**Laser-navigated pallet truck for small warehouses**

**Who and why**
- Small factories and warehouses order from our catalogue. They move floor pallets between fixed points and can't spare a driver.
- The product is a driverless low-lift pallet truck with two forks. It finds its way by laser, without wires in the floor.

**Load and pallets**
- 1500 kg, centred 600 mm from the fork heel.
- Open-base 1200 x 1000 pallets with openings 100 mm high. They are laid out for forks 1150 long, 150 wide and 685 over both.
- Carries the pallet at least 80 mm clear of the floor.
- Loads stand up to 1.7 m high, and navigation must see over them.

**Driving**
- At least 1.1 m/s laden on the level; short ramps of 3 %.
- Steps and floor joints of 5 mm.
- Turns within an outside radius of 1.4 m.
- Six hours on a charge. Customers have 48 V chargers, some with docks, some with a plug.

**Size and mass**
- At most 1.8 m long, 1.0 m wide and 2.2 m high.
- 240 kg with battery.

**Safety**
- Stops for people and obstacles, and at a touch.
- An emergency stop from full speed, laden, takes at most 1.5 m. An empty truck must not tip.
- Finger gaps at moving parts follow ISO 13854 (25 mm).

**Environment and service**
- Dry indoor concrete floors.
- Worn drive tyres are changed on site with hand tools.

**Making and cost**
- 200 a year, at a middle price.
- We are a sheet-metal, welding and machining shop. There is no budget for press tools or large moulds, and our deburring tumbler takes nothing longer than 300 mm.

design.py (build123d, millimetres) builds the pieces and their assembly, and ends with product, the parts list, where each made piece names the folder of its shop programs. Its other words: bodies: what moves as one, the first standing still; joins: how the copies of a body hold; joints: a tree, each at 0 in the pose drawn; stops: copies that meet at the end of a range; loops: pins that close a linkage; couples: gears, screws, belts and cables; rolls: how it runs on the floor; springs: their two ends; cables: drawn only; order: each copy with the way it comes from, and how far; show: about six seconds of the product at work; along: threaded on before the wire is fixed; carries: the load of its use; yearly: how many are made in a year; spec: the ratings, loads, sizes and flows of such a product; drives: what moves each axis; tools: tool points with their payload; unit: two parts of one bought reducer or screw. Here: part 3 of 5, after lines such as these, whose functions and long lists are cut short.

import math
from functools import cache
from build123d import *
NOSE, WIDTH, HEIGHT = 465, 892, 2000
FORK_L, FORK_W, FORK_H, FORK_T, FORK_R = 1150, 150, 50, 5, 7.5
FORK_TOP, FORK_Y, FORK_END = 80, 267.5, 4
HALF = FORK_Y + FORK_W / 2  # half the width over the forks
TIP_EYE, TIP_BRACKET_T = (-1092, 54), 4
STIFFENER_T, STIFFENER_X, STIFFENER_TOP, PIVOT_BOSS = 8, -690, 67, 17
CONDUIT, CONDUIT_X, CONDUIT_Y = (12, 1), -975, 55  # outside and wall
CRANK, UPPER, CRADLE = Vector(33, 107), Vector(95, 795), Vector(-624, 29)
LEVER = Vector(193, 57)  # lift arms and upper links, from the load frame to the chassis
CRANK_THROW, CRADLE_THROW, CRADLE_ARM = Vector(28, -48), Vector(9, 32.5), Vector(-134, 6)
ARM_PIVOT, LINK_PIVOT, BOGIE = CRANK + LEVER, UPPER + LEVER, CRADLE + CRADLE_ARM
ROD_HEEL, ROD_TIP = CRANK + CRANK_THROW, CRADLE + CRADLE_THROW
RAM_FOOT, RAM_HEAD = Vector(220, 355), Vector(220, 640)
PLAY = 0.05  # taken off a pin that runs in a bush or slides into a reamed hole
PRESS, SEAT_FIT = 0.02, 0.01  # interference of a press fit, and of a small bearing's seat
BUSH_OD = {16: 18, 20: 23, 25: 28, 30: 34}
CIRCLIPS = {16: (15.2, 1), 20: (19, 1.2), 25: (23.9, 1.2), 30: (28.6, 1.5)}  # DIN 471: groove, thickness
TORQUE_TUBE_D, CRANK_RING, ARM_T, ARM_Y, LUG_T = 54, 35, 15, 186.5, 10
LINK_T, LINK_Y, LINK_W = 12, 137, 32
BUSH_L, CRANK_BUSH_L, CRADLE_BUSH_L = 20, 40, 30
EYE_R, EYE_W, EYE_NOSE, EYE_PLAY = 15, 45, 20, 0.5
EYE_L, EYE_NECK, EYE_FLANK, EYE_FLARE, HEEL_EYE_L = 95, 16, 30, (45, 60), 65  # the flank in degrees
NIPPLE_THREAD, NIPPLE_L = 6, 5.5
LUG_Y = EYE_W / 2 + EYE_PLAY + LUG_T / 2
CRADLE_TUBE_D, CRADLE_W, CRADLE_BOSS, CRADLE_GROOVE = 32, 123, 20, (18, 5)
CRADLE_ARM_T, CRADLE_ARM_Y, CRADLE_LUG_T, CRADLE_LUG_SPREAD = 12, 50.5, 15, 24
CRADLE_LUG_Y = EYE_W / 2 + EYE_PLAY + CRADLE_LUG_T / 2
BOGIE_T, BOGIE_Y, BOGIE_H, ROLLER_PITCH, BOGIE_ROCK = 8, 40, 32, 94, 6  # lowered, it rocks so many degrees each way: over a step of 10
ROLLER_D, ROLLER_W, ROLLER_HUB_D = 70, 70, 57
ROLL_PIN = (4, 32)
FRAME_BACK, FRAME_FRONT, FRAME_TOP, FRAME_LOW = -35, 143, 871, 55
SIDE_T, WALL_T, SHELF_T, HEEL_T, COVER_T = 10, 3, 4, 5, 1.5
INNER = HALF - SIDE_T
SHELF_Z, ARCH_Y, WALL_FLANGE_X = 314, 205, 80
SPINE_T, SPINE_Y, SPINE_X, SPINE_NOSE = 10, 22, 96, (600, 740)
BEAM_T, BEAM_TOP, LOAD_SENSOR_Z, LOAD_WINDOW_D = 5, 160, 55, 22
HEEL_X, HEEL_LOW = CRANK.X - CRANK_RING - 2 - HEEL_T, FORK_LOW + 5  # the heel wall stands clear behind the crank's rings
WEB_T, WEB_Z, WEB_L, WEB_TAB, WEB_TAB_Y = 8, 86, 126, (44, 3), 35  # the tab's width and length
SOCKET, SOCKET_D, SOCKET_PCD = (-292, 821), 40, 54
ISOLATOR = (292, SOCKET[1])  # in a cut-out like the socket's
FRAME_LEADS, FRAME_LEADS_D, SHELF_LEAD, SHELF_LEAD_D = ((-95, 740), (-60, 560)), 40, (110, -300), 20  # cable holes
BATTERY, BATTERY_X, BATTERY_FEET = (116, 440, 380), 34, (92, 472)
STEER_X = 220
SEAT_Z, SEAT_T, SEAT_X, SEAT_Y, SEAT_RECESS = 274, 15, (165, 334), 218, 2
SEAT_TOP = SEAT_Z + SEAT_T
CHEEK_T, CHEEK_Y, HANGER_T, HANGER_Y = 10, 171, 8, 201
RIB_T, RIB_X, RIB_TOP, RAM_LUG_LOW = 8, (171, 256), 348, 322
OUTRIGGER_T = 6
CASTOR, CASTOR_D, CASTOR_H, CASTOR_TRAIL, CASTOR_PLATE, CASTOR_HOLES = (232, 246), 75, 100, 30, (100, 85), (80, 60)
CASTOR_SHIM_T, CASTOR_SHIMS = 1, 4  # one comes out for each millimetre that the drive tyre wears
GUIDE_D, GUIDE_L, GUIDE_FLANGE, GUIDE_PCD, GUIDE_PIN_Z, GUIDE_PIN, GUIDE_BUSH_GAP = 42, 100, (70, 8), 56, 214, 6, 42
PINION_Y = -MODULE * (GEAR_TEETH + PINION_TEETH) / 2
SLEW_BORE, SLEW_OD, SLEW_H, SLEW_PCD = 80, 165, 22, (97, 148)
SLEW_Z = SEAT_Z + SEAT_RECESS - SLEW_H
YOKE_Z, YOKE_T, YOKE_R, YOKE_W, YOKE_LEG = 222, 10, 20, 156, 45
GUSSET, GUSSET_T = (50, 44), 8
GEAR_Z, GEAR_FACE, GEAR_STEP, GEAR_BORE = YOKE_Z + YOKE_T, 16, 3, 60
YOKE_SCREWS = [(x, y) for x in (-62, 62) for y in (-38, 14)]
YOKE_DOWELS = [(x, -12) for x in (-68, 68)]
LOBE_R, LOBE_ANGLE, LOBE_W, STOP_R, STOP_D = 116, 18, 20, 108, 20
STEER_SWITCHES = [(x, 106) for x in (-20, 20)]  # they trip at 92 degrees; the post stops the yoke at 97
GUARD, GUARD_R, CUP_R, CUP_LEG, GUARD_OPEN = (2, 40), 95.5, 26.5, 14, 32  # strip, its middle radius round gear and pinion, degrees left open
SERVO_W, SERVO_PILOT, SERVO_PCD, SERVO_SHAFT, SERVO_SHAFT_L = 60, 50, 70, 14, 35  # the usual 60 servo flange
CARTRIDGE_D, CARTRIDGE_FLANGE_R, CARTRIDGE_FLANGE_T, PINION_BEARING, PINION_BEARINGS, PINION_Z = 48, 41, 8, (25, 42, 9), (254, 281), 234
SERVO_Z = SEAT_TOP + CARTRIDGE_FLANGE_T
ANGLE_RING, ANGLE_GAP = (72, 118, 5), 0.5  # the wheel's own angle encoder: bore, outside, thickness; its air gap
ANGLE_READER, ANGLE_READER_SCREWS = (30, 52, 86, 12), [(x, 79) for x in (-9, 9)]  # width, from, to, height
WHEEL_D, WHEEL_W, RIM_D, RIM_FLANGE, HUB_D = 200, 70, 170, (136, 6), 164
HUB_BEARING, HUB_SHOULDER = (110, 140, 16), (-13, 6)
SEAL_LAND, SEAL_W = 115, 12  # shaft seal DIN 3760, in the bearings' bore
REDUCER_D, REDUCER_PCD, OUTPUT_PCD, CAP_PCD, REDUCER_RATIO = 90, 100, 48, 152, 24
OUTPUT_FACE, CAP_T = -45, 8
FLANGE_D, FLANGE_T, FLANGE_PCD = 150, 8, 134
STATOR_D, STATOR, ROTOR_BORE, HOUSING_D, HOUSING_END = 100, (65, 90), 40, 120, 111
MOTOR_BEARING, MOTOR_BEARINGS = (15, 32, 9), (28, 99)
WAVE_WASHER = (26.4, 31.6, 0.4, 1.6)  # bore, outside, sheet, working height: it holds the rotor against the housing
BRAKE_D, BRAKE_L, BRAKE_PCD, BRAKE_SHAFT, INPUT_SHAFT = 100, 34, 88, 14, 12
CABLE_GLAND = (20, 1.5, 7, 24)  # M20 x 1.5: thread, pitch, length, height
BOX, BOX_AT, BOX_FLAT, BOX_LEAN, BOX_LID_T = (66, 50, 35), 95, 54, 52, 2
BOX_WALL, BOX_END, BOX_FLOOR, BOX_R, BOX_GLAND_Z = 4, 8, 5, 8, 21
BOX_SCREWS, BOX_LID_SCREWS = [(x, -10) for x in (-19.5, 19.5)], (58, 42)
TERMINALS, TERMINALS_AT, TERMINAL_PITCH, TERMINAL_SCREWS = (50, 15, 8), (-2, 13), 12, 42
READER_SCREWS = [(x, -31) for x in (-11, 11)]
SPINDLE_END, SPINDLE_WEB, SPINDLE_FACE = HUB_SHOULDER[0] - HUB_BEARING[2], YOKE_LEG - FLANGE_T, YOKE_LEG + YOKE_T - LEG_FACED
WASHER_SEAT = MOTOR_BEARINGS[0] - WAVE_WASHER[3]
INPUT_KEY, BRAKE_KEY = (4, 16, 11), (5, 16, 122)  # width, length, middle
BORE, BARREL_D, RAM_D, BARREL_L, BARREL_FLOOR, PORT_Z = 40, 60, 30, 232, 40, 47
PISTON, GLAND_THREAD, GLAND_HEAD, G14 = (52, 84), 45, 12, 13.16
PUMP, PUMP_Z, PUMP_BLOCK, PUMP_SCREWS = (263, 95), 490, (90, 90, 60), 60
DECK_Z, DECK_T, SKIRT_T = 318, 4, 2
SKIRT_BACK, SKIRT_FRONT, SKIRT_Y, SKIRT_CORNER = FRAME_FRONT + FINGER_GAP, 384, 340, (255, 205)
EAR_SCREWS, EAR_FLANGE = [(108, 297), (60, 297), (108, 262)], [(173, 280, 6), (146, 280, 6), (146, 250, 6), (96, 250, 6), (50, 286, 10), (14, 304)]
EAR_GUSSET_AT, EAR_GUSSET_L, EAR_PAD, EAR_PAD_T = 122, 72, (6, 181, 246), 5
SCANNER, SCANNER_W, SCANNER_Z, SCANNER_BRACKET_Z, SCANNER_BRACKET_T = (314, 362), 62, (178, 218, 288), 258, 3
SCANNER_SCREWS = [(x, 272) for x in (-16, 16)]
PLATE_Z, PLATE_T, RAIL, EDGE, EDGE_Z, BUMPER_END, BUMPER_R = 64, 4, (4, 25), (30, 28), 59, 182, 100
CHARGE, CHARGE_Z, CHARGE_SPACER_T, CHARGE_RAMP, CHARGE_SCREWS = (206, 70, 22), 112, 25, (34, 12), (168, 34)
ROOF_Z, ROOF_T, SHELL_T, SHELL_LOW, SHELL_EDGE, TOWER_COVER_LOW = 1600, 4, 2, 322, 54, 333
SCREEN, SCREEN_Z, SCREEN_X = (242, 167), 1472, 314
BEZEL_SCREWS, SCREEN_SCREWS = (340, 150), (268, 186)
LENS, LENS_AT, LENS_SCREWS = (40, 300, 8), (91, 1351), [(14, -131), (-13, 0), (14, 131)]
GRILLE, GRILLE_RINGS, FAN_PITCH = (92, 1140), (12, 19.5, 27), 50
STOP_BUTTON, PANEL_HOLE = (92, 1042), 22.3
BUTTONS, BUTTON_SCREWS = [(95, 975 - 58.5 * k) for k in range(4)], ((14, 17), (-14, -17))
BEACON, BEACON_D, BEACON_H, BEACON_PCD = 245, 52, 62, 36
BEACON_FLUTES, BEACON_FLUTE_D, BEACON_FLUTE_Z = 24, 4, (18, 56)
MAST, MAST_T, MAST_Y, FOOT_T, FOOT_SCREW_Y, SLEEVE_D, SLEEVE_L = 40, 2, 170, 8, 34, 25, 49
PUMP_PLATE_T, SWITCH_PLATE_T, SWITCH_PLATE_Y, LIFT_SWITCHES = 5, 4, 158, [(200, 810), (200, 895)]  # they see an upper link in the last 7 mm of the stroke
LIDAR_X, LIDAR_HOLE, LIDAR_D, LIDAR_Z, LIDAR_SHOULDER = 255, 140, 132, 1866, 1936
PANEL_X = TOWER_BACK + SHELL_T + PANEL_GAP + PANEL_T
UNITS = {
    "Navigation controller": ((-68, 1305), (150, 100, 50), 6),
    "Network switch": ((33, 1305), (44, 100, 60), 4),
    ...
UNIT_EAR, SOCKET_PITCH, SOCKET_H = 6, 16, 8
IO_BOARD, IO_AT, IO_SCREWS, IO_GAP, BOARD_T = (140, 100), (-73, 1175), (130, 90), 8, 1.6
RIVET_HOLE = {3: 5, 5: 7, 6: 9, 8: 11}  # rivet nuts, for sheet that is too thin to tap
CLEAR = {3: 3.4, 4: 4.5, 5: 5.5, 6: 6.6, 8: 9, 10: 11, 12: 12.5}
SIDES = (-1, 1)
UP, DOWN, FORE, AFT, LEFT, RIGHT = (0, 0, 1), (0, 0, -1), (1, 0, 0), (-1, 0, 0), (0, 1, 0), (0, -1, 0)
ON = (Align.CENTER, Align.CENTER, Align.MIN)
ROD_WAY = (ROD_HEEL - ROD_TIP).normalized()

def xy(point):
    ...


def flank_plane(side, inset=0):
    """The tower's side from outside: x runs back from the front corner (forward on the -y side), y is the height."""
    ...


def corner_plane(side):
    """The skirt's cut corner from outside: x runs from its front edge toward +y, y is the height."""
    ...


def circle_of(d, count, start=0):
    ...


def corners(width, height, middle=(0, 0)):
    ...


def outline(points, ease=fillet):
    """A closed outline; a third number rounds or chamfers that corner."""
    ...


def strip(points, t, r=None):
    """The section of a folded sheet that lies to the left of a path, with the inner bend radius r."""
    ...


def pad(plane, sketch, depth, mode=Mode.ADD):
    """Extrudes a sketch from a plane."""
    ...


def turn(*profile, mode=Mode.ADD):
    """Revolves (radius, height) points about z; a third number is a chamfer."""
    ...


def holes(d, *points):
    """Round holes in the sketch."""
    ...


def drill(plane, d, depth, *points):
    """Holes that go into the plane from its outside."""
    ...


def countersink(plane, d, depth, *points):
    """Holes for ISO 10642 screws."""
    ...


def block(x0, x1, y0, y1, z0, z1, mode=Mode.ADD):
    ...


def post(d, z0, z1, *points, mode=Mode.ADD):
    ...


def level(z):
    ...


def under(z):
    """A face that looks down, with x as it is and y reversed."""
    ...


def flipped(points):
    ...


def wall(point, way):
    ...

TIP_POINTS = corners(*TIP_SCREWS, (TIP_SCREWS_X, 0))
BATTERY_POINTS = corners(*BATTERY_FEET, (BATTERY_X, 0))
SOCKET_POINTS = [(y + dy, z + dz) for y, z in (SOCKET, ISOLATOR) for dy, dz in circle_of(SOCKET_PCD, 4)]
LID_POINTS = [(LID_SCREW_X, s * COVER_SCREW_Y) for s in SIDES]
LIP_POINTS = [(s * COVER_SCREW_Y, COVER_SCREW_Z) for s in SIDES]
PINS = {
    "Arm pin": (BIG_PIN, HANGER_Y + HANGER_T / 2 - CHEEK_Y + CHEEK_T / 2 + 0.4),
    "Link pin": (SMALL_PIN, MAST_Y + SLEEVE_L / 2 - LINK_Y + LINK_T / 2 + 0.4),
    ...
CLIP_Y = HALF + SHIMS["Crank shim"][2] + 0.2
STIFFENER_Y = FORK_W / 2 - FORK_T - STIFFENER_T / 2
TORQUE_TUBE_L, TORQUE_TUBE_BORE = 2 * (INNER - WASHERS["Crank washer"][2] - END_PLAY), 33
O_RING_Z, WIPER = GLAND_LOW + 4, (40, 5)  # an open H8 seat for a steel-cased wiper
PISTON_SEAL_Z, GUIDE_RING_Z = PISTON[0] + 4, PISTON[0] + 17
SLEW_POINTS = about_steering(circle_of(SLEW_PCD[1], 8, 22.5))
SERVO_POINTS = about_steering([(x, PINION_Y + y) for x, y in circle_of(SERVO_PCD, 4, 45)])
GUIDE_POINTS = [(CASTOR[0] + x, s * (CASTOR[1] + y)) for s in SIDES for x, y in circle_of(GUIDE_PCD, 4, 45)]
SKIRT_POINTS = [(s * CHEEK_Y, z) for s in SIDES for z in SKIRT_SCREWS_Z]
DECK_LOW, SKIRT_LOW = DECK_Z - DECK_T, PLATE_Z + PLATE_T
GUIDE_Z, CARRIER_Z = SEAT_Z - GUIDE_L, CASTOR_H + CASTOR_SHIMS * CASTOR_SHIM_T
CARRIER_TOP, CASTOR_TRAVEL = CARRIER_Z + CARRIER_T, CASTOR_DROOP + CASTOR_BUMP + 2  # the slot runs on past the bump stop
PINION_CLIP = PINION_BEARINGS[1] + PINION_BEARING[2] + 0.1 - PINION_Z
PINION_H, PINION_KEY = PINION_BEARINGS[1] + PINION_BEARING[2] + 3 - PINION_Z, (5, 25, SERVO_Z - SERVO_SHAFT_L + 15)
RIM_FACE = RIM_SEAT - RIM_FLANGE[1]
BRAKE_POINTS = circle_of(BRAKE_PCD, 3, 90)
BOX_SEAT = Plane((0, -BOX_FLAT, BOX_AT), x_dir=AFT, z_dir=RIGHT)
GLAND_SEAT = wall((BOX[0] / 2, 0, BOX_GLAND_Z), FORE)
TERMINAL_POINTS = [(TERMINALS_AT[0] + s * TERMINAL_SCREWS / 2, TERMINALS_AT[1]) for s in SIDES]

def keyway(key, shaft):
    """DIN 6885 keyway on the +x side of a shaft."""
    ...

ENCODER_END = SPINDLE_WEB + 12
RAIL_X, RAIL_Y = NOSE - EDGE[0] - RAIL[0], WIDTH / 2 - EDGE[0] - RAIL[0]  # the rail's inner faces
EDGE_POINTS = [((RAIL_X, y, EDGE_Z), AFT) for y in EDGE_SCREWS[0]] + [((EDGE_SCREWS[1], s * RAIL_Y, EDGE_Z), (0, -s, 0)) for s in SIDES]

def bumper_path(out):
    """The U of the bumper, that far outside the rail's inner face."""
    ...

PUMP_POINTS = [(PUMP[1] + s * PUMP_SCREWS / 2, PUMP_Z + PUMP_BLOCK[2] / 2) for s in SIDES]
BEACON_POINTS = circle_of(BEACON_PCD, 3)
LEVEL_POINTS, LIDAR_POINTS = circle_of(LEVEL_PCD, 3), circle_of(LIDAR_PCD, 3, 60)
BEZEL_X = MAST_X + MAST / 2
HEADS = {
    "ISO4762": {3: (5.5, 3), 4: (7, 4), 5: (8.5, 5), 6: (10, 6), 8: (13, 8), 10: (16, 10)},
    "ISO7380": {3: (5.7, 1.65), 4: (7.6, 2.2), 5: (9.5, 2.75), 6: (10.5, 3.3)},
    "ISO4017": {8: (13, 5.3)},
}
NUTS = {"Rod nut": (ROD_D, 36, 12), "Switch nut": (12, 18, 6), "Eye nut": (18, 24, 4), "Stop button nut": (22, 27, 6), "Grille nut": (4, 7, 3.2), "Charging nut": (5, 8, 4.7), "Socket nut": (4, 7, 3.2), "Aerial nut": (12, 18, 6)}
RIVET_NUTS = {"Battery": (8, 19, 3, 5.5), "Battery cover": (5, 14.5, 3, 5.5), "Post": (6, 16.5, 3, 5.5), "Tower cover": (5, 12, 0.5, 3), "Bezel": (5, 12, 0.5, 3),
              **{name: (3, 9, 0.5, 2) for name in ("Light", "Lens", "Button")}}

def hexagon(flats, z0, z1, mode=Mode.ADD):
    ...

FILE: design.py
@cache
def make_screw(standard, d, length):
    r, tip = d / 2, min(0.6, d / 10)
    shank = [(0, -length), (r, -length, tip)]
    with BuildPart() as screw:
        if standard == "ISO10642":
            turn(*shank, (r, -0.62 * d), (1.12 * d, 0), (0, 0))
            hexagon(0.62 * d, -0.44 * d, 0, Mode.SUBTRACT)
        elif standard == "ISO4026":
            turn(*shank, (r, 0), (0, 0))
            hexagon(r, -0.4 * d, 0, Mode.SUBTRACT)
        elif standard == "ISO4017":
            turn(*shank, (r, 0), (0, 0))
            hexagon(HEADS[standard][d][0], 0, HEADS[standard][d][1])
        else:
            head, high = HEADS[standard][d]
            crown = [(head / 2, high, 0.1 * d)] if standard == "ISO4762" else [(head / 2, 0.15 * high), (0.45 * head, 0.4 * high), (0.24 * head, high)]
            turn(*shank, (r, 0), (head / 2, 0), *crown, (0, high))
            hexagon((0.8 if standard == "ISO4762" else 0.6) * d, 0.45 * high, high, Mode.SUBTRACT)
    return screw.part


@cache
def make_nut(d, flats, high):
    with BuildPart() as nut:
        hexagon(flats, 0, high)
        drill(level(high), d, high)
    return nut.part


@cache
def make_ring(bore, outside, length, inner_edge=0, outer_edge=0):
    """A bush, shim, standoff, pin or other plain ring, with its chamfers."""
    edged = lambda d, z, edge: (d / 2, z, edge) if edge else (d / 2, z)
    with BuildPart() as ring:
        turn(edged(bore, 0, inner_edge), edged(outside, 0, outer_edge), edged(outside, length, outer_edge), edged(bore, length, inner_edge))
    return ring.part


def make_bush(shaft, length):
    return make_ring(shaft, BUSH_OD[shaft], length, 0, 0.4)


def make_inner_ring(bore, outside, width, between):
    return make_ring(bore, between - 0.2, width, 0.3)


def make_outer_ring(bore, outside, width, between):
    return make_ring(between + 0.2, outside, width, 0, 0.3)


@cache
def make_rivet_nut(name):
    """Its flush head lies on z = 0, and its thread at the far end. It is drawn before its neck folds"""
    d, length, *_ = RIVET_NUTS[name]
    r, neck = RIVET_HOLE[d] / 2, d / 2 + 0.3
    with BuildPart() as nut:
        turn((neck, 0), (r, 0), (r, -length, 0.3), (d / 2, -length), (d / 2, 1.1 * d - length), (neck, 1.1 * d - length))
    return nut.part


def make_spring_pin(d, length):
    return make_ring(0.6 * d, d, length)


@cache
def make_grommet(hole, t):
    r, lip = hole / 2, hole / 20
    with BuildPart() as grommet:
        turn((r - 2, 2), (r + 2.5, 2, 1), (r + 2.5, 0), (r, 0), (r, -t), (r + lip, -t), (r + lip, -t - 2, 1), (r - 2, -t - 2))
    return grommet.part


@cache
def make_dowel():
    with BuildPart() as dowel:
        turn((0, 0), (3, 0, 0.6), (3, 20, 0.6), (0, 20))
    return dowel.part


@cache
def make_grease_nipple():
    """DIN 71412 A. Its thread points to -z."""
    with BuildPart() as nipple:
        turn((1.25, -NIPPLE_L), (NIPPLE_THREAD / 2, -NIPPLE_L, 0.6), (NIPPLE_THREAD / 2, 3), (2.45, 4.4), (2.45, 5.8), (3.25, 6.8), (3.25, 7.9), (1.6, 10.5), (0, 10.5), (0, 0), (1.25, 0))
        hexagon(7, 0, 3)
    return nipple.part


@cache
def make_wave_washer():
    """Three waves, drawn at its working height."""
    bore, outside, t, high = WAVE_WASHER
    wave = (high - t) / 2
    rims = [Edge.make_spline([(*p, wave + wave * math.cos(math.radians(30 * k))) for k, p in enumerate(circle_of(d, 36))], periodic=True) for d in (bore, outside)]
    with BuildPart() as washer:
        extrude(Face.make_surface_from_curves(*rims), amount=t, dir=UP)
    return washer.part


@cache
def make_circlip(d):
    (core, thick), wide, lug = CIRCLIPS[d], 0.12 * d + 0.2, 0.1 * d + 2
    with BuildPart() as clip:
        with BuildSketch():
            with Locations((0, 0.2 * wide)):
                Circle(core / 2 + 0.8 * wide)
            with Locations(*[(s * 3.6, -core / 2 - lug / 2 + 1) for s in SIDES]):
                RectangleRounded(4, lug + 1.5, 1)
            holes(core, (0, 0))
            holes(1.7, *[(s * 3.6, 1.6 - core / 2 - lug + 1) for s in SIDES])
            Rectangle(3.2, core, align=(Align.CENTER, Align.MAX), mode=Mode.SUBTRACT)
        extrude(amount=thick)
    return clip.part


@cache
def make_key(width, length):
    """DIN 6885 A. It stands on z = 0, with its length along y."""
    with BuildPart() as key:
        with BuildSketch():
            SlotOverall(length, width, rotation=90)
        extrude(amount=width)
    return key.part


def keyed_bore(shaft, width, z0, z1):
    post(shaft, z0, z1, mode=Mode.SUBTRACT)
    block(0, shaft / 2 + width / 2 - 0.2, -width / 2, width / 2, z0, z1, Mode.SUBTRACT)


# ---------------------------------------------------------------- bought units of the drive

SLEW_RACE, REDUCER_FLANGE, BRAKE_DISC = 120, (117, 6), (72, 4, 7)
SERVO_FLANGE, SERVO_L, READER_T, MOTOR_LEAD_D = 8, 185, 10, 11
SERVO_CARRIER = (30, 12, 20)  # the planet carrier, which holds the shaft in the gearhead: diameter, from and to
REDUCER_FACE = SPINDLE_END - REDUCER_FLANGE[1]


@cache
def make_slewing_inner():
    with BuildPart() as ring:
        add(make_ring(SLEW_BORE, SLEW_RACE - 0.2, SLEW_H))
        drill(level(SLEW_H), 5, SLEW_H, *circle_of(SLEW_PCD[0], 10))
    return ring.part


@cache
def make_slewing_outer():
    with BuildPart() as ring:
        add(make_ring(SLEW_RACE + 0.2, SLEW_OD, SLEW_H))
        drill(level(SLEW_H), 6, SLEW_H, *circle_of(SLEW_PCD[1], 8, 22.5))
    return ring.part


@cache
def make_servo():
    """Its flange stands on z = 0."""
    half = SERVO_W / 2
    with BuildPart() as servo:
        pad(Plane.XY, outline([(x, y, 3) for x, y in circle_of(SERVO_W * math.sqrt(2), 4, 45)]), SERVO_FLANGE)
        post(SERVO_PILOT - PLAY, -2.5, 0)
        post(SERVO_W - 1, SERVO_FLANGE, 75)
        pad(level(75), outline([(x, y, 17) for x, y in circle_of(SERVO_W * math.sqrt(2), 4, 45)], chamfer), SERVO_L - 75)
        for y in (-8, 8):
            block(half, half + 14, y - 6, y + 6, SERVO_L - 40, SERVO_L - 14)  # power and encoder sockets
        drill(level(SERVO_FLANGE), CLEAR[5], SERVO_FLANGE, *circle_of(SERVO_PCD, 4, 45))
        post(SERVO_SHAFT + 0.2, -2.5, SERVO_CARRIER[1], mode=Mode.SUBTRACT)
        post(SERVO_CARRIER[0] + 0.2, SERVO_CARRIER[1] - 0.1, SERVO_CARRIER[2] + 0.1, mode=Mode.SUBTRACT)
    return servo.part


@cache
def make_servo_shaft():
    r, end, (d, low, high) = (SERVO_SHAFT - PRESS) / 2, SERVO_Z - SERVO_SHAFT_L, SERVO_CARRIER
    with BuildPart() as shaft:
        turn((0, end), (r, end, 0.5), (r, SERVO_Z + low), (0, SERVO_Z + low))
        post(d, SERVO_Z + low, SERVO_Z + high)
        keyway(PINION_KEY, SERVO_SHAFT)
    return shaft.part

@cache
def make_reducer_case():
    r, flange = (REDUCER_D - PLAY) / 2, REDUCER_FLANGE[0] / 2
    with BuildPart() as case:
        turn((31.7, REDUCER_FACE), (flange, REDUCER_FACE, 0.5), (flange, SPINDLE_END), (r, SPINDLE_END), (r, 22, 1), (12.2, 22), (12.2, -0.3), (31.7, -0.3))
        drill(level(SPINDLE_END), CLEAR[5], REDUCER_FLANGE[1], *circle_of(REDUCER_PCD, 8))
    return case.part


@cache
def make_reducer_output():
    with BuildPart() as carrier:
        turn((0, OUTPUT_FACE - 6), (16 - PLAY / 2, OUTPUT_FACE - 6, 0.5), (16 - PLAY / 2, OUTPUT_FACE), (31.5, OUTPUT_FACE), (31.5, -0.5), (0, -0.5))
        drill(under(OUTPUT_FACE), 6, 12, *circle_of(OUTPUT_PCD, 6))
    return carrier.part


@cache
def make_reducer_input():
    with BuildPart() as sleeve:
        post(24, 0, 22)
        keyed_bore(INPUT_SHAFT, INPUT_KEY[0], 0, 22)
    return sleeve.part


@cache
def make_stator():
    (low, high), r = STATOR, (STATOR_D - PLAY) / 2
    with BuildPart() as stator:
        turn((30.5, low), (32, low), (32, low - 6.5, 2), (47, low - 6.5, 2), (47, low), (r, low), (r, high), (47, high), (47, high + 6.5, 2), (32, high + 6.5, 2), (32, high), (30.5, high))
    return stator.part


@cache
def make_encoder_ring():
    r = (MOTOR_BEARING[0] + PLAY) / 2
    with BuildPart() as ring:
        turn((r, SPINDLE_WEB), (9.5, SPINDLE_WEB), (9.5, SPINDLE_WEB + 3), (18, SPINDLE_WEB + 3), (18, ENCODER_END), (r, ENCODER_END))
    return ring.part


@cache
def make_encoder_reader():
    with BuildPart() as reader:
        block(-15, 15, -37, -18.6, SPINDLE_WEB, SPINDLE_WEB + READER_T)
        drill(level(SPINDLE_WEB + READER_T), CLEAR[3], READER_T, *READER_SCREWS)
    return reader.part


@cache
def make_brake():
    disc, start, thick = BRAKE_DISC
    with BuildPart() as brake:
        turn((12.7, 0), (BRAKE_D / 2, 0, 0.5), (BRAKE_D / 2, BRAKE_L, 1.5), (12.7, BRAKE_L))
        post(disc + 0.4, start - 0.2, start + thick + 0.2, mode=Mode.SUBTRACT)
        drill(level(BRAKE_L), CLEAR[5], BRAKE_L, *BRAKE_POINTS)
    return brake.part


@cache
def make_brake_disc():
    disc, start, thick = BRAKE_DISC
    with BuildPart() as rotor:
        post(25, 2, 20)
        post(disc, start, start + thick)
        keyed_bore(BRAKE_SHAFT, BRAKE_KEY[0], 2, 20)
    return rotor.part


@cache
def make_cable_gland():
    """Its thread points to -z. It is drawn tight on its cable."""
    d, _, length, height = CABLE_GLAND
    with BuildPart() as gland:
        turn((0, -length), (d / 2, -length, 0.7), (d / 2, 0), (11, 0), (11, height, 4), (0, height))
        hexagon(24, 0, 6)
        hexagon(24, 7, 15)
        post(MOTOR_LEAD_D + 0.2, -length, height, mode=Mode.SUBTRACT)
    return gland.part


@cache
def make_terminal_board():
    length, width, high = TERMINALS
    studs = [(k * TERMINAL_PITCH, 0) for k in (-1, 0, 1)]
    with BuildPart() as board:
        with BuildSketch():
            SlotOverall(length, width)
            holes(CLEAR[3], *circle_of(TERMINAL_SCREWS, 2))
        extrude(amount=high)
        post(7, high, high + 3, *studs)
        post(4, high + 3, high + 14, *studs)
    return board.part


@cache
def make_angle_ring():
    """Its spigot centres it in the slewing ring's bore."""
    bore, outside, t = ANGLE_RING
    with BuildPart() as ring:
        turn((bore / 2, -2, 1), ((SLEW_BORE - PLAY) / 2, -2, 0.5), ((SLEW_BORE - PLAY) / 2, 0), (outside / 2, 0), (outside / 2, t, 0.5), (bore / 2, t, 1))
        countersink(level(t), 5, t, *circle_of(SLEW_PCD[0], 5))
    return ring.part


@cache
def make_angle_reader():
    """It stands on the seat plate, and its nose reaches down over the ring's track."""
    width, near, far, high = ANGLE_READER
    with BuildPart() as reader:
        block(-width / 2, width / 2, near, far, SEAT_TOP, SEAT_TOP + high)
        block(-width / 2, width / 2, near, near + 10, SLEW_Z + SLEW_H + ANGLE_RING[2] + ANGLE_GAP, SEAT_TOP)
        drill(level(SEAT_TOP + high), CLEAR[4], high, *ANGLE_READER_SCREWS)
    return reader.part


@cache
def make_lip_seal(shaft, outside, width, spread=0):
    """Its lips point to -z; a piston's seal spreads beyond its bore."""
    r, big = shaft / 2, outside / 2
    m = (big - r) / 4
    with BuildPart() as seal:
        turn((r, 0.2 * width), (r + m, 0), (r + 1.4 * m, 0), (r + 2 * m, 0.6 * width), (big - m, 0), (big + spread, 0), (big, width), (r + 0.3, width))
    return seal.part


@cache
def make_guide_ring():
    with BuildPart() as ring:
        add(make_ring(37, BORE - PLAY, 10))
        block(0, BORE, -1, 1, 0, 10, Mode.SUBTRACT)
    return ring.part


@cache
def make_o_ring():
    with BuildPart() as ring:
        Torus(19.25, 1.25)
    return ring.part


CASTOR_T, CASTOR_RACE, CASTOR_W, CASTOR_HUB, CASTOR_AXLE = 4, (58, 12), 38, 42, 12
CASTOR_CROWN = CASTOR_H - CASTOR_T - CASTOR_RACE[1]


@cache
def make_castor_plate():
    low, head = CASTOR_H - CASTOR_T, CASTOR_CROWN - CASTOR_T - 0.2
    with BuildPart() as plate:
        with BuildSketch(level(low)):
            RectangleRounded(*CASTOR_PLATE, 10)
            holes(CLEAR[8], *corners(*CASTOR_HOLES))
        extrude(amount=CASTOR_T)
        turn((0, low), (24, low), (28, low - 5), (7, low - 5), (7, head), (10, head), (7, head - 2.3), (0, head - 2.3))
    return plate.part


@cache
def make_castor_fork():
    half, race, axle = CASTOR_HUB / 2 + CASTOR_T, CASTOR_RACE[0] / 2, (-CASTOR_TRAIL, CASTOR_D / 2)
    with BuildPart() as fork:
        pad(Plane.YZ.offset(-50), strip([(half, 0), (half, CASTOR_CROWN), (-half, CASTOR_CROWN), (-half, 0)], CASTOR_T), 100)
        side = outline([(race, CASTOR_CROWN), (-race, CASTOR_CROWN), (axle[0] - 16, axle[1] - 13, 10), (axle[0] + 9, axle[1] - 13, 10), (race, CASTOR_CROWN - 12)])
        pad(Plane.XZ.offset(-half), side, 2 * half, Mode.INTERSECT)
        turn((0, CASTOR_CROWN), (race, CASTOR_CROWN), (race - 1, CASTOR_CROWN + 6.8), (0, CASTOR_CROWN + 6.8))
        post(14.2, 0, CASTOR_H, mode=Mode.SUBTRACT)
        with Locations(Location((axle[0], 0, axle[1]), (90, 0, 0))):
            Cylinder(CASTOR_AXLE / 2, 2 * half + 10)
    return fork.part


@cache
def make_castor_wheel():
    r, hub, w, bore = CASTOR_D / 2, CASTOR_HUB / 2 - 0.2, CASTOR_W / 2, CASTOR_AXLE / 2 + 0.1
    with BuildPart() as wheel:
        turn((bore, -hub), (18, -hub), (18, -12), (r - 12, -12), (r - 12, -w), (r, -w, 3), (r, w, 3), (r - 12, w), (r - 12, 12), (18, 12), (18, hub), (bore, hub))
    return wheel.part


TANK, PUMP_MOTOR, PUMP_PORT, VALVE, ELBOW, ELBOW_THREAD = (88, 120), (80, 140), (-23, 30), (-20, 22, 18), 22, 9.5
FLOW_VALVE = (15, 22, 10)  # in series with the lowering valve: 2.3 l/min on the 40 bore is 30 mm/s, whatever the load


@cache
def make_pump():
    """Its block stands on z = 0."""
    x, y, high = PUMP_BLOCK
    with BuildPart() as pump:
        Box(x, y, high, align=ON)
        turn((0, -TANK[1]), (TANK[0] / 2, -TANK[1], 8), (TANK[0] / 2, 0), (0, 0))
        turn((0, high), (PUMP_MOTOR[0] / 2, high), (PUMP_MOTOR[0] / 2, high + PUMP_MOTOR[1], 6), (0, high + PUMP_MOTOR[1]))
        post(14, high + PUMP_MOTOR[1], high + PUMP_MOTOR[1] + 10, (15, 0))  # terminal
        pad(wall((VALVE[0], -y / 2, VALVE[1]), RIGHT), outline([(a, b, 4) for a, b in circle_of(36, 4, 45)]), VALVE[2])  # lowering valve
        pad(wall((FLOW_VALVE[0], -y / 2, FLOW_VALVE[1]), RIGHT), outline(circle_of(22, 6)), FLOW_VALVE[2])
        drill(Plane.YZ.offset(x / 2), 8, 14, *[(s * PUMP_SCREWS / 2, high / 2) for s in SIDES])
        drill(wall((PUMP_PORT[0], y / 2, PUMP_PORT[1]), LEFT), G14, 12)
    return pump.part


@cache
def make_elbow():
    """Its taper thread points to -z, its hose end to +x."""
    rise = ELBOW - 2
    with BuildPart() as elbow:
        post(G14, -ELBOW_THREAD, 4)
        block(-8, 8, -8, 8, 4, rise + 8)
        with Locations(Location((ELBOW / 2, 0, rise), (0, 90, 0))):
            Cylinder(7, ELBOW)
        post(6, -ELBOW_THREAD, rise + 3, mode=Mode.SUBTRACT)
        drill(wall((ELBOW, 0, rise), FORE), 6, ELBOW)
    return elbow.part


# ---------------------------------------------------------------- bought electrics

SWITCH_L, SWITCH_GAP, EYE_SENSOR_L, EYE_PROUD, LOAD_PROUD = 68, 2, 54, 6, 11
STEER_SWITCH_GAP = 1  # half the range of a flush switch, which may stand beside the stop post and the gear guard
BATTERY_FOOT_T, BATTERY_POLES = 3, (150, -132, -114, -96, -165)  # plus, minus, bus, remote switch and charger
HANDLE, HANDLE_Y, ISOLATOR_DEEP, ISOLATOR_STUDS = (112, 44, 10), 198, 38, 20
ISOLATOR_SPINDLE, ISOLATOR_BRIDGE = 10, (28, 8, -20, -14)  # the contact bridge inside it: length, width, from and to
BUTTON_FLANGE, BUTTON_DEEP, STOP_DEEP, FAN = (38, 44, 2), 38, 47, (60, 25)
SCREEN_DEEP, AERIAL_STUD = 40, 10


@cache
def make_sensor(d, length):
    """A threaded barrel that looks along -z from z = 0."""
    with BuildPart() as sensor:
        turn((0, 0), (d / 2, 0, 0.5), (d / 2, length - 5), (d / 3, length), (0, length))
    return sensor.part


@cache
def make_battery():
    deep, wide, high = BATTERY
    with BuildPart() as battery:
        with BuildSketch():
            RectangleRounded(deep, wide, 6)
        extrude(amount=high)
        with BuildSketch():
            RectangleRounded(deep, BATTERY_FEET[1] + 24, 6)
            holes(CLEAR[8], *corners(*BATTERY_FEET))
        extrude(amount=BATTERY_FOOT_T)
        post(15, high, high + SOCKET_H, *[(-20, y) for y in BATTERY_POLES])
        (length, rise, bar), half = HANDLE, HANDLE[0] / 2
        for s in SIDES:
            pad(Plane.XZ.offset(-s * HANDLE_Y - bar), strip([(half, high), (half, high + rise), (-half, high + rise), (-half, high)], bar / 2, bar), 2 * bar)
    return battery.part


@cache
def make_charge_socket():
    with BuildPart() as socket:
        turn((0, -30), (SOCKET_D / 2, -30), (SOCKET_D / 2, 0), (SOCKET_PCD / 2 + 6, 0), (SOCKET_PCD / 2 + 6, 3, 1), (21, 3), (21, 7, 1), (17, 7), (17, 4), (0, 4))
        drill(level(3), CLEAR[4], 3, *circle_of(SOCKET_PCD, 4))
    return socket.part


@cache
def make_isolator():
    body = 6 - ISOLATOR_DEEP
    with BuildPart() as isolator:
        turn((0, body), (SOCKET_D / 2, body), (SOCKET_D / 2, 0), (SOCKET_PCD / 2 + 6, 0), (SOCKET_PCD / 2 + 6, 3, 1), (18, 3), (18, 8, 1), (0, 8))
        post(10, -ISOLATOR_DEEP, body, *circle_of(ISOLATOR_STUDS, 2))
        drill(level(3), CLEAR[4], 3, *circle_of(SOCKET_PCD, 4))
        length, width, low, high = ISOLATOR_BRIDGE
        post(ISOLATOR_SPINDLE + 0.2, high, 8, mode=Mode.SUBTRACT)
        block(-length / 2 - 0.1, length / 2 + 0.1, -width / 2 - 0.1, width / 2 + 0.1, low - 0.1, high + 0.1, Mode.SUBTRACT)
    return isolator.part


@cache
def make_isolator_knob():
    with BuildPart() as knob:
        turn((0, 8), (16, 8), (16, 15, 1), (0, 15))
        with BuildSketch(level(15)):
            SlotOverall(28, 10, rotation=90)
        extrude(amount=16)
        length, width, low, high = ISOLATOR_BRIDGE
        post(ISOLATOR_SPINDLE, high, 8)
        block(-length / 2, length / 2, -width / 2, width / 2, low, high)
    return knob.part


def sockets(name):
    """The sockets on a unit's front, about its middle."""
    _, (width, _, _), count = UNITS[name]
    across = min(count, int((width - 8) // SOCKET_PITCH))
    rows = math.ceil(count / across)
    return [(SOCKET_PITCH * (k % across - (across - 1) / 2), SOCKET_PITCH * (k // across - (rows - 1) / 2)) for k in range(count)]


@cache
def make_unit(name):
    _, (width, height, depth), _ = UNITS[name]
    with BuildPart() as unit:
        with BuildSketch():
            RectangleRounded(width, height, 3)
        extrude(amount=depth)
        with BuildSketch():
            SlotOverall(height + 4 * UNIT_EAR, 2 * UNIT_EAR, rotation=90)
            holes(CLEAR[4], *[(0, s * (height / 2 + UNIT_EAR)) for s in SIDES])
        extrude(amount=2)
        for x, y in sockets(name):
            pad(level(depth), outline([(x - 6, y - 6), (x + 6, y - 6), (x + 6, y + 6, 3), (x - 6, y + 6)], chamfer), SOCKET_H)  # keyed by its cut corner
    return unit.part


@cache
def make_screen():
    """Its glass lies on z = 0."""
    with BuildPart() as screen:
        with BuildSketch():
            RectangleRounded(SCREEN_SCREWS[0] + 16, SCREEN_SCREWS[1] + 16, 8)
        extrude(amount=-12)
        block(-SCREEN[0] / 2, SCREEN[0] / 2, -SCREEN[1] / 2, SCREEN[1] / 2, -SCREEN_DEEP, -12)
        drill(Plane.XY, 4, 9, *corners(*SCREEN_SCREWS))
    return screen.part


def square_frame():
    with BuildSketch() as frame:
        RectangleRounded(FAN[0], FAN[0], 4)
        holes(4.3, *corners(FAN_PITCH, FAN_PITCH))
    pad(Plane.XY, frame.sketch, -FAN[1])


@cache
def make_fan():
    with BuildPart() as fan:
        square_frame()
        drill(Plane.XY, FAN[0] - 3, FAN[1])
        post(31, -FAN[1], -1)
        with Locations((0, 0, 1.5 - FAN[1])), PolarLocations(22, 3):
            Box(15, 4, 3)
        with Locations((0, 0, -11)), PolarLocations(21, 7):
            Box(13, 18, 1, rotation=(50, 0, 0))
    return fan.part


@cache
def make_speaker():
    with BuildPart() as speaker:
        square_frame()
        turn((0, 0), (FAN[0] / 2 - 3, 0), (8, -10), (0, -7), mode=Mode.SUBTRACT)
    return speaker.part


@cache
def make_stop_button():
    with BuildPart() as body:
        turn((0, -STOP_DEEP), (10, -STOP_DEEP), (10, -14), (11, -13), (11, 0), (15, 0), (15, 11, 1), (9.1, 11), (9.1, 4), (0, 4))
    return body.part


@cache
def make_stop_head():
    with BuildPart() as head:
        revolve(Plane.XZ * outline([(0, 9), (9, 9), (9, 17), (19, 17, 1.5), (19, 31, 7), (0, 31)]), Axis.Z)
    return head.part


BUTTON_POINTS = [(-x, y) for x, y in BUTTON_SCREWS]


@cache
def make_button():
    wide, high, t = BUTTON_FLANGE
    with BuildPart() as button:
        with BuildSketch():
            RectangleRounded(wide, high, 5)
            holes(CLEAR[3], *BUTTON_POINTS)
        extrude(amount=t)
        turn((0, -BUTTON_DEEP), (11, -BUTTON_DEEP), (11, 0), (17.5, 0), (17.5, 12, 2), (11, 12), (11, 7), (9.5, 7), (9.5, 10, 1), (0, 10))
    return button.part


@cache
def make_beacon():
    with BuildPart() as beacon:
        turn((0, -ROOF_T), (5, -ROOF_T), (5, 0), (BEACON_D / 2, 0), (BEACON_D / 2, BEACON_H, 2), (0, BEACON_H))
        drill(under(0), 4, 9, *BEACON_POINTS)
        low, high = BEACON_FLUTE_Z
        drill(level(high), BEACON_FLUTE_D, high - low, *circle_of(BEACON_D + BEACON_FLUTE_D / 2, BEACON_FLUTES))  # the lens's flutes
    return beacon.part


LIDAR_COLUMN, LIDAR_CAP = 86, (100, 8)


@cache
def make_lidar():
    shoulder, top = LIDAR_SHOULDER - LIDAR_Z, HEIGHT - LIDAR_CAP[1] - LIDAR_Z
    with BuildPart() as lidar:
        turn((0, 0), (LIDAR_D / 2, 0), (LIDAR_D / 2, shoulder, 2), (LIDAR_COLUMN / 2, shoulder), (LIDAR_COLUMN / 2, top), (0, top))
        drill(under(0), 5, 9, *flipped(LIDAR_POINTS))
    return lidar.part


@cache
def make_lidar_cap():
    with BuildPart() as cap:
        turn((0, 0), (LIDAR_CAP[0] / 2, 0, 2), (LIDAR_CAP[0] / 2, LIDAR_CAP[1], 1), (0, LIDAR_CAP[1]))
    return cap.part


@cache
def make_aerial():
    with BuildPart() as aerial:
        turn((0, -14), (23, -14, 5), (23, 0), (6, 0), (6, AERIAL_STUD, 0.5), (0, AERIAL_STUD))
    return aerial.part


@cache
def make_scanner():
    (low, neck, top), half = SCANNER_Z, SCANNER_W / 2
    with BuildPart() as scanner:
        pad(level(neck + 14), outline([(x, y, 4) for x, y in circle_of(SCANNER_W * math.sqrt(2), 4, 45)], chamfer), top - neck - 14)
        turn((0, low), (21, low, 2), (23, neck), (half - 2, neck, 1), (half - 2, neck + 14), (0, neck + 14))
        for plane in (Plane.XZ.offset(half), Plane((0, half, 0), x_dir=AFT, z_dir=LEFT)):
            drill(plane, 4, 8, *SCANNER_SCREWS)
    return scanner.part


@cache
def make_safety_edge():
    wide, high = EDGE
    with BuildPart() as edge:
        with BuildSketch(Plane((BUMPER_END, -RAIL_Y - RAIL[0], EDGE_Z), x_dir=LEFT, z_dir=FORE)):
            add(outline([(0, -high / 2), (0, high / 2), (-wide, high / 2, 14), (-wide, -high / 2, 14)]))
        sweep(path=bumper_path(RAIL[0]))
        for point, way in EDGE_POINTS:
            drill(wall(point, way), 4, RAIL[0] + 9)  # slot nuts in its aluminium carrier
    return edge.part

# ---------------------------------------------------------------- where each copy lies

HERE = [Location()]
FORKS = [s * FORK_Y for s in SIDES]
ROLLERS = [(BOGIE + Vector(k * ROLLER_PITCH / 2, 0), y) for y in FORKS for k in SIDES]
CASTORS = [Pos(CASTOR[0], s * CASTOR[1]) for s in SIDES]
SCANNERS = [Pos(SCANNER[0], s * SCANNER[1]) * Rot(0, 0, s * 45) for s in SIDES]
STEERING, CYLINDER = Pos(STEER_X, 0), Pos(RAM_FOOT.X, 0, RAM_FOOT.Y)
AXLE = Plane((STEER_X, 0, WHEEL_D / 2), x_dir=FORE, z_dir=LEFT).location
MOTOR_END = AXLE * Rot(0, 0, BOX_LEAN)
TERMINAL_BOX = MOTOR_END * BOX_SEAT.location
PINION = Pos(STEER_X, PINION_Y) * Rot(0, 0, 90)
ROD_ANGLE, LEVER_ANGLE = (math.degrees(math.atan2(way.Y, way.X)) for way in (ROD_WAY, LEVER))
ROD_SHOULDER = ROD_TIP + ROD_WAY * EYE_L
ROD_BARS = [Plane((ROD_SHOULDER.X, y, ROD_SHOULDER.Y), x_dir=LEFT, z_dir=(ROD_WAY.X, 0, ROD_WAY.Y)).location for y in FORKS]
FLIP = Rot(180, 0, 0)


def upright(y, t, pivot=(0, 0), angle=0):
    """A plate drawn as seen from the -y side, with its middle at y."""
    return Plane.XZ.offset(-y - t / 2).location * Pos(*xy(pivot)) * Rot(0, 0, angle)


def across(pivot, y=0, side=1):
    """On a pivot's axis, with its z toward that side."""
    return Plane((xy(pivot)[0], y, xy(pivot)[1]), x_dir=FORE, z_dir=(0, side, 0)).location


def forward(x, y=0, z=0):
    """Drawn as seen from the nose."""
    return Plane((x, y, z), x_dir=LEFT, z_dir=FORE).location


def on(place, points, z=0, turned=Location()):
    return [place * Pos(*xy(p), z) * turned for p in points]


def on_shell(side, along, z):
    return flank_plane(side, COVER_T).location * Pos(side * along, z)


def pin_ends(name, heads):
    """The places of a headed pin's circlips."""
    return [head * Pos(0, 0, -PINS[name][1]) * FLIP for head in heads]


def keyed(place, key, shaft):
    return [place * Plane((shaft / 2 - key[0] / 2 - 0.5, 0, key[2]), x_dir=LEFT, z_dir=FORE).location]


PIN_HEADS = {
    "Arm pin": [across(ARM_PIVOT, s * (HANGER_Y + HANGER_T / 2 + 0.2), s) for s in SIDES],
    "Link pin": [across(LINK_PIVOT, s * (LINK_Y - LINK_T / 2 - 0.2), -s) for s in SIDES],
    "Cylinder pin": [across(pivot, s * PINS["Cylinder pin"][1] / 2, s) for pivot, s in ((RAM_FOOT, 1), (RAM_HEAD, -1))],
    **{name: [across(pivot, s * (FORK_Y - PINS[name][1] / 2), -s) for s in SIDES] for name, pivot in (("Heel pin", ROD_HEEL), ("Tip pin", ROD_TIP), ("Bogie pin", BOGIE))},
}
LENSES = [on_shell(s, *LENS_AT) * Rot(0, 0, 90 - s * 90) for s in SIDES]
GRILLES = [on_shell(s, *GRILLE) for s in SIDES]
STOPS = [on_shell(s, *STOP_BUTTON) for s in SIDES]
KEYPAD = [on_shell(-1, *button) for button in BUTTONS]
TIP_EYES = [forward(TIP_EYE[0] - EYE_PROUD, y, TIP_EYE[1]) for y in FORKS]
LOAD_EYE = forward(HEEL_X - LOAD_PROUD, 0, LOAD_SENSOR_Z)
LIMITS = on(STEERING, STEER_SWITCHES, GEAR_Z + STEER_SWITCH_GAP)
STROKE_ENDS = [across(switch, LINK_Y + LINK_T / 2 + SWITCH_GAP) for switch in LIFT_SWITCHES]
SOCKET_AT, ISOLATOR_AT, CHARGER = forward(FRAME_FRONT, *SOCKET), forward(FRAME_FRONT, *ISOLATOR), forward(SKIRT_FRONT + CHARGE_SPACER_T, 0, CHARGE_Z)
IO = forward(PANEL_X + IO_GAP, *IO_AT)
BEZEL, LIDAR = forward(BEZEL_X, 0, SCREEN_Z), Pos(LIDAR_X, 0, LIDAR_Z)
ELBOWS = [
    Plane((RAM_FOOT.X + BARREL_D / 2, 0, RAM_FOOT.Y + PORT_Z), x_dir=UP, z_dir=FORE).location,
    Plane((PUMP[0] + PUMP_PORT[0], PUMP[1] + PUMP_BLOCK[1] / 2, PUMP_Z + PUMP_PORT[1]), x_dir=UP, z_dir=LEFT).location,
]
ROLLER_BEARINGS = [across(axle, y + s * (ROLLER_W / 2 - 14), s) for axle, y in ROLLERS for s in SIDES]
HUB_BEARINGS = [AXLE * Pos(0, 0, HUB_SHOULDER[0]) * FLIP, AXLE * Pos(0, 0, HUB_SHOULDER[1])]
ROTOR_BEARINGS = [AXLE * Pos(0, 0, w) for w in MOTOR_BEARINGS]
CARTRIDGE_BEARINGS = [PINION * Pos(0, 0, z) for z in PINION_BEARINGS]
CONDUITS = [(s * (FORK_Y + CONDUIT_Y), FORK_TOP - FORK_T - CONDUIT[0] / 2) for s in SIDES]

places = {
    # Load frame
    "Fork": [Pos(0, y) for y in FORKS],
    "Fork stiffener": [upright(y + s * STIFFENER_Y, STIFFENER_T) for y in FORKS for s in SIDES],
    "Conduit": on(forward(CONDUIT_X), CONDUITS),
    "Side plate": [upright(s * (HALF - SIDE_T / 2), SIDE_T) for s in SIDES],
    "Heel wall": [forward(HEEL_X)],
    "Heel beam": HERE,
    "Heel web": [Pos(0, y, WEB_Z) for y in FORKS],
    "Shelf": HERE,
    "Front wall": HERE,
    "Spine": [upright(s * SPINE_Y, SPINE_T) for s in SIDES],
    "Tip bracket": [Pos(0, y) for y in FORKS],
    "Tip screw": [p for y in FORKS for p in on(Pos(0, y), TIP_POINTS, FORK_TOP)],
    "Tip eye": TIP_EYES,
    "Load sensor": [LOAD_EYE],
    "Eye nut": [eye * Pos(0, 0, proud) * nut for eye, proud, t in [*[(eye, EYE_PROUD, TIP_BRACKET_T) for eye in TIP_EYES], (LOAD_EYE, LOAD_PROUD, HEEL_T)] for nut in (FLIP, Pos(0, 0, t))],
    "Charge socket": [SOCKET_AT],
    "Isolator": [ISOLATOR_AT],
    "Isolator knob": [ISOLATOR_AT],
    "Socket screw": on(forward(FRAME_FRONT), SOCKET_POINTS, 3),
    "Socket nut": on(forward(FRAME_FRONT), SOCKET_POINTS, -WALL_T, FLIP),
    "Wall grommet": on(forward(FRAME_FRONT), FRAME_LEADS),
    "Shelf grommet": [Pos(*SHELF_LEAD, SHELF_Z)],
    "Battery": [Pos(BATTERY_X, 0, SHELF_Z)],
    "Battery screw": on(Pos(), BATTERY_POINTS, SHELF_Z + BATTERY_FOOT_T),
    "Battery cover": HERE,
    "Battery cover screw": on(Pos(), LID_POINTS, FRAME_TOP + COVER_T) + on(forward(FRAME_BACK), LIP_POINTS, 0, FLIP),
    # Linkage
    "Crank shaft": [across(CRANK)],
    "Crank washer": [across(CRANK, s * INNER, -s) for s in SIDES],
    "Crank shim": [across(CRANK, s * HALF, s) for s in SIDES],
    "Crank circlip": [across(CRANK, s * CLIP_Y, s) for s in SIDES],
    "Upper shaft": [across(UPPER)],
    "Upper shim": [across(UPPER, s * HALF, s) for s in SIDES],
    "Upper circlip": [across(UPPER, s * CLIP_Y, s) for s in SIDES],
    "Torque tube": [across(CRANK)],
    "Crank bush": [across(CRANK, s * (TORQUE_TUBE_L / 2 - CRANK_BUSH_L), s) for s in SIDES],
    "Lift arm": [upright(s * ARM_Y, ARM_T, CRANK, LEVER_ANGLE) for s in SIDES],
    "Arm bush": [upright(s * ARM_Y, ARM_T, ARM_PIVOT) for s in SIDES],
    "Arm washer": [across(ARM_PIVOT, s * y, s * way) for s in SIDES for y, way in ((CHEEK_Y + CHEEK_T / 2, 1), (HANGER_Y - HANGER_T / 2, -1))],
    "Crank lug": [upright(y + s * LUG_Y, LUG_T, CRANK, math.degrees(math.atan2(CRANK_THROW.Y, CRANK_THROW.X))) for y in FORKS for s in SIDES],
    "Upper link": [upright(s * LINK_Y, LINK_T, UPPER, LEVER_ANGLE) for s in SIDES],
    "Link bush": [upright(s * LINK_Y, LINK_T, UPPER) for s in SIDES],
    "Link pin bush": [upright(s * LINK_Y, LINK_T, LINK_PIVOT) for s in SIDES],
    "Link washer": [across(LINK_PIVOT, s * (MAST_Y - SLEEVE_L / 2), -s) for s in SIDES],
    "Rod eye": [upright(y, 0, ROD_TIP, ROD_ANGLE) for y in FORKS],
    "Push rod": ROD_BARS,
    "Rod nut": [bar * Pos(0, 0, (ROD_HEEL - ROD_SHOULDER).length - HEEL_EYE_L - NUTS["Rod nut"][2]) for bar in ROD_BARS],
    "Heel eye": [upright(y, 0, ROD_HEEL, ROD_ANGLE) for y in FORKS],
    "Rod bush": [across(pivot, y + s * (EYE_W / 2 - BUSH_L), s) for y in FORKS for pivot in (ROD_TIP, ROD_HEEL) for s in SIDES],
    "Grease nipple": [upright(y, 0, pivot, ROD_ANGLE) * Pos(s * EYE_NOSE, 0) * Rot(0, s * 90, 0) for y in FORKS for pivot, s in zip((ROD_TIP, ROD_HEEL), SIDES)],
    "Cradle pin": [across(CRADLE, y) for y in FORKS],
    "Cradle set screw": [Pos(CRADLE.X, y + s * STIFFENER_Y, CRADLE.Y - PIVOT_BOSS) * FLIP for y in FORKS for s in SIDES],
    "Cradle tube": [across(CRADLE, y) for y in FORKS],
    "Cradle bush": [across(CRADLE, y + s * (CRADLE_W / 2 - CRADLE_BUSH_L), s) for y in FORKS for s in SIDES],
    "Cradle arm": [upright(y + s * CRADLE_ARM_Y, CRADLE_ARM_T, CRADLE) for y in FORKS for s in SIDES],
    "Cradle lug": [upright(y + s * CRADLE_LUG_Y, CRADLE_LUG_T, CRADLE) for y in FORKS for s in SIDES],
    "Bogie plate": [upright(y + s * BOGIE_Y, BOGIE_T, BOGIE) for y in FORKS for s in SIDES],
    "Bogie bush": [upright(y + s * BOGIE_Y, BOGIE_T, BOGIE) for y in FORKS for s in SIDES],
    "Roller axle": [across(axle, y) for axle, y in ROLLERS],
    "Axle spring pin": [Pos(BOGIE.X + k * ROLLER_PITCH / 2, y + s * BOGIE_Y, BOGIE.Y - ROLL_PIN[1] / 2) for y in FORKS for s in SIDES for k in SIDES],
    "Roller shim": [across(axle, y + s * ROLLER_W / 2, s) for axle, y in ROLLERS for s in SIDES],
    "Roller inner ring": ROLLER_BEARINGS,
    "Roller outer ring": ROLLER_BEARINGS,
    "Roller hub": [across(axle, y) for axle, y in ROLLERS],
    "Roller tyre": [across(axle, y) for axle, y in ROLLERS],
    **PIN_HEADS,
    **{f"{name} circlip": pin_ends(name, heads) for name, heads in PIN_HEADS.items()},
    # Hydraulics
    "Barrel": [CYLINDER],
    "Piston rod": [CYLINDER],
    "Gland": [CYLINDER],
    "Piston seal": [CYLINDER * Pos(0, 0, PISTON_SEAL_Z + 1)],
    "Guide ring": [CYLINDER * Pos(0, 0, GUIDE_RING_Z)],
    "Gland O-ring": [CYLINDER * Pos(0, 0, O_RING_Z + 1.7)],
    "Wiper": [CYLINDER * Pos(0, 0, BARREL_L + GLAND_HEAD) * FLIP],
    "Elbow": ELBOWS,
    "Pump unit": [Pos(*PUMP, PUMP_Z)],
    "Pump screw": on(forward(BEZEL_X + PUMP_PLATE_T), PUMP_POINTS),
    # Chassis
    "Seat plate": [Pos(0, 0, SEAT_Z)],
    "Cheek": [upright(s * CHEEK_Y, CHEEK_T) for s in SIDES],
    "Pivot hanger": [upright(s * HANGER_Y, HANGER_T) for s in SIDES],

    "Outrigger": [Pos(0, 0, PLATE_Z) * FLIP, Pos(0, 0, PLATE_Z - OUTRIGGER_T)],
    "Rear rib": [forward(RIB_X[0])],
    "Front rib": [forward(RIB_X[1])],
    "Cylinder lug": [upright(s * SPINE_Y, SPINE_T) for s in SIDES],
    "Stop post": [Pos(STEER_X, STOP_R, YOKE_Z)],
    "Gear guard": [STEERING * Pos(0, 0, SEAT_Z - GUARD[1] / 2)],
    "Pinion guard": [STEERING * Pos(0, PINION_Y, SEAT_Z - GUARD[1] / 2)],
    "Castor guide": [c * Pos(0, 0, GUIDE_Z) for c in CASTORS],
    "Guide bush": [c * Pos(0, 0, GUIDE_Z + BUSH_L) * bush for c in CASTORS for bush in (FLIP, Pos(0, 0, GUIDE_BUSH_GAP))],
    "Guide screw": on(Pos(), GUIDE_POINTS, SEAT_Z - GUIDE_FLANGE[1], FLIP),
    "Guide pin": [c * forward(-20, 0, GUIDE_PIN_Z) for c in CASTORS],
    "Castor spring": [c * Pos(0, 0, CARRIER_TOP) for c in CASTORS],
    "Castor post": [c * Pos(0, 0, CARRIER_Z) for c in CASTORS],
    "Castor carrier": [c * Pos(0, 0, CARRIER_Z) for c in CASTORS],
    "Castor shim": [c * Pos(0, 0, CARRIER_Z - (k + 1) * CASTOR_SHIM_T) for c in CASTORS for k in range(CASTOR_SHIMS)],
    "Castor plate": CASTORS,
    "Castor fork": CASTORS,
    "Castor wheel": [c * across((-CASTOR_TRAIL, CASTOR_D / 2)) for c in CASTORS],
    "Castor bolt": [p for c in CASTORS for p in on(c, corners(*CASTOR_HOLES), CASTOR_H - CASTOR_T, FLIP)],
    # Steering
    "Slewing outer ring": [STEERING * Pos(0, 0, SLEW_Z)],
    "Slewing inner ring": [STEERING * Pos(0, 0, SLEW_Z)],
    "Ring screw": on(Pos(), SLEW_POINTS, SEAT_TOP),
    "Steering gear": [STEERING * Pos(0, 0, GEAR_Z)],
    "Gear screw": on(STEERING, circle_of(SLEW_PCD[0], 10), GEAR_Z + 6, FLIP),
    "Angle ring": [STEERING * Pos(0, 0, SLEW_Z + SLEW_H)],
    "Angle ring screw": on(STEERING, circle_of(SLEW_PCD[0], 5), SLEW_Z + SLEW_H + ANGLE_RING[2]),
    "Angle reader": [STEERING],
    "Angle reader screw": on(STEERING, ANGLE_READER_SCREWS, SEAT_TOP + ANGLE_READER[3]),
    "Yoke": [STEERING],
    "Yoke gusset": [forward(STEER_X + s * (YOKE_W - GUSSET_T) / 2 - GUSSET_T / 2, YOKE_LEG, YOKE_Z) for s in SIDES],
    "Lead guard": [STEERING],
    "Yoke dowel": on(STEERING, YOKE_DOWELS, YOKE_Z),
    "Yoke screw": on(STEERING, YOKE_SCREWS, YOKE_Z, FLIP),
    "Pinion cartridge": [PINION],
    "Pinion inner ring": CARTRIDGE_BEARINGS,
    "Pinion outer ring": CARTRIDGE_BEARINGS,
    "Steering servo": [Pos(STEER_X, PINION_Y, SERVO_Z)],
    "Servo shaft": [PINION],
    "Servo screw": on(Pos(), SERVO_POINTS, SERVO_Z + SERVO_FLANGE),
    "Pinion key": keyed(PINION, PINION_KEY, SERVO_SHAFT),
    "Steering pinion": [PINION * Pos(0, 0, PINION_Z)],
    "Pinion circlip": [PINION * Pos(0, 0, PINION_Z + PINION_CLIP)],
    "Steering limit switch": LIMITS,
    "Limit switch": STROKE_ENDS,
    "Switch nut": on(STEERING, STEER_SWITCHES, SEAT_TOP) + [across(switch, SWITCH_PLATE_Y + s * SWITCH_PLATE_T / 2, s) for s in SIDES for switch in LIFT_SWITCHES],
    # Wheel drive
    **{name: [AXLE] for name in ("Spindle", "Wheel hub", "Wheel rim", "Drive tyre", "Hub cap", "Rotor shaft", "Stator", "Encoder ring", "Encoder reader", "Reducer case", "Reducer output", "Reducer input")},
    "Rotor": [AXLE * Pos(0, 0, STATOR[0] - 1)],
    "Motor housing": [MOTOR_END],
    "Wave washer": [AXLE * Pos(0, 0, WASHER_SEAT)],
    "Terminal box": [TERMINAL_BOX],
    "Box screw": on(TERMINAL_BOX, BOX_SCREWS, BOX_FLOOR),
    "Terminal board": on(TERMINAL_BOX, [TERMINALS_AT], BOX_FLOOR),
    "Terminal screw": on(TERMINAL_BOX, TERMINAL_POINTS, BOX_FLOOR + TERMINALS[2]),
    "Terminal lid": [TERMINAL_BOX * Pos(0, 0, BOX[2])],
    "Lid screw": on(TERMINAL_BOX, corners(*BOX_LID_SCREWS), BOX[2] + BOX_LID_T),
    "Cable gland": [TERMINAL_BOX * GLAND_SEAT.location],
    "Hub inner ring": HUB_BEARINGS,
    "Hub outer ring": HUB_BEARINGS,
    "Hub spacer": [AXLE * Pos(0, 0, HUB_SHOULDER[0])],
    "Hub seal": [AXLE * Pos(0, 0, WHEEL_W / 2 - SEAL_W)],
    "Motor inner ring": ROTOR_BEARINGS,
    "Motor outer ring": ROTOR_BEARINGS,
    "Input key": keyed(AXLE, INPUT_KEY, INPUT_SHAFT),
    "Brake key": keyed(AXLE, BRAKE_KEY, BRAKE_SHAFT),
    "Brake": [MOTOR_END * Pos(0, 0, HOUSING_END)],
    "Brake disc": [AXLE * Pos(0, 0, HOUSING_END)],
    "Brake screw": on(MOTOR_END, BRAKE_POINTS, HOUSING_END + BRAKE_L),
    "Flange screw": on(AXLE, circle_of(FLANGE_PCD, 6), YOKE_LEG + YOKE_T + FLANGE_T),
    "Reader screw": on(AXLE, READER_SCREWS, SPINDLE_WEB + READER_T),
    "Reducer screw": on(AXLE, circle_of(REDUCER_PCD, 8), REDUCER_FACE, FLIP),
    "Cap screw": on(AXLE, circle_of(CAP_PCD, 6), RIM_FACE, FLIP),
    "Output screw": on(AXLE, circle_of(OUTPUT_PCD, 6), OUTPUT_FACE - CAP_T, FLIP),
    # Base
    "Skirt": HERE,
    "Deck": [Pos(0, 0, DECK_LOW)],
    "Skirt screw": on(forward(SKIRT_FRONT), SKIRT_POINTS),
    "Right ear": HERE,
    "Left ear": HERE,
    "Ear pad": [corner_plane(-1).location * Pos(0, 0, -SKIRT_T) * Rot(0, 180, 0), corner_plane(1).location * Pos(0, 0, -SKIRT_T - EAR_PAD_T)],
    "Ear gusset": [corner_plane(s).location * Pos(s * EAR_GUSSET_AT + DECK_T / 2, 0) * Rot(0, -90, 0) for s in SIDES],
    "Ear screw": [corner_plane(s).location * Pos(s * along, z, DECK_T) for s in SIDES for along, z in EAR_SCREWS],
    "Scanner bracket": SCANNERS,
    "Scanner": SCANNERS,
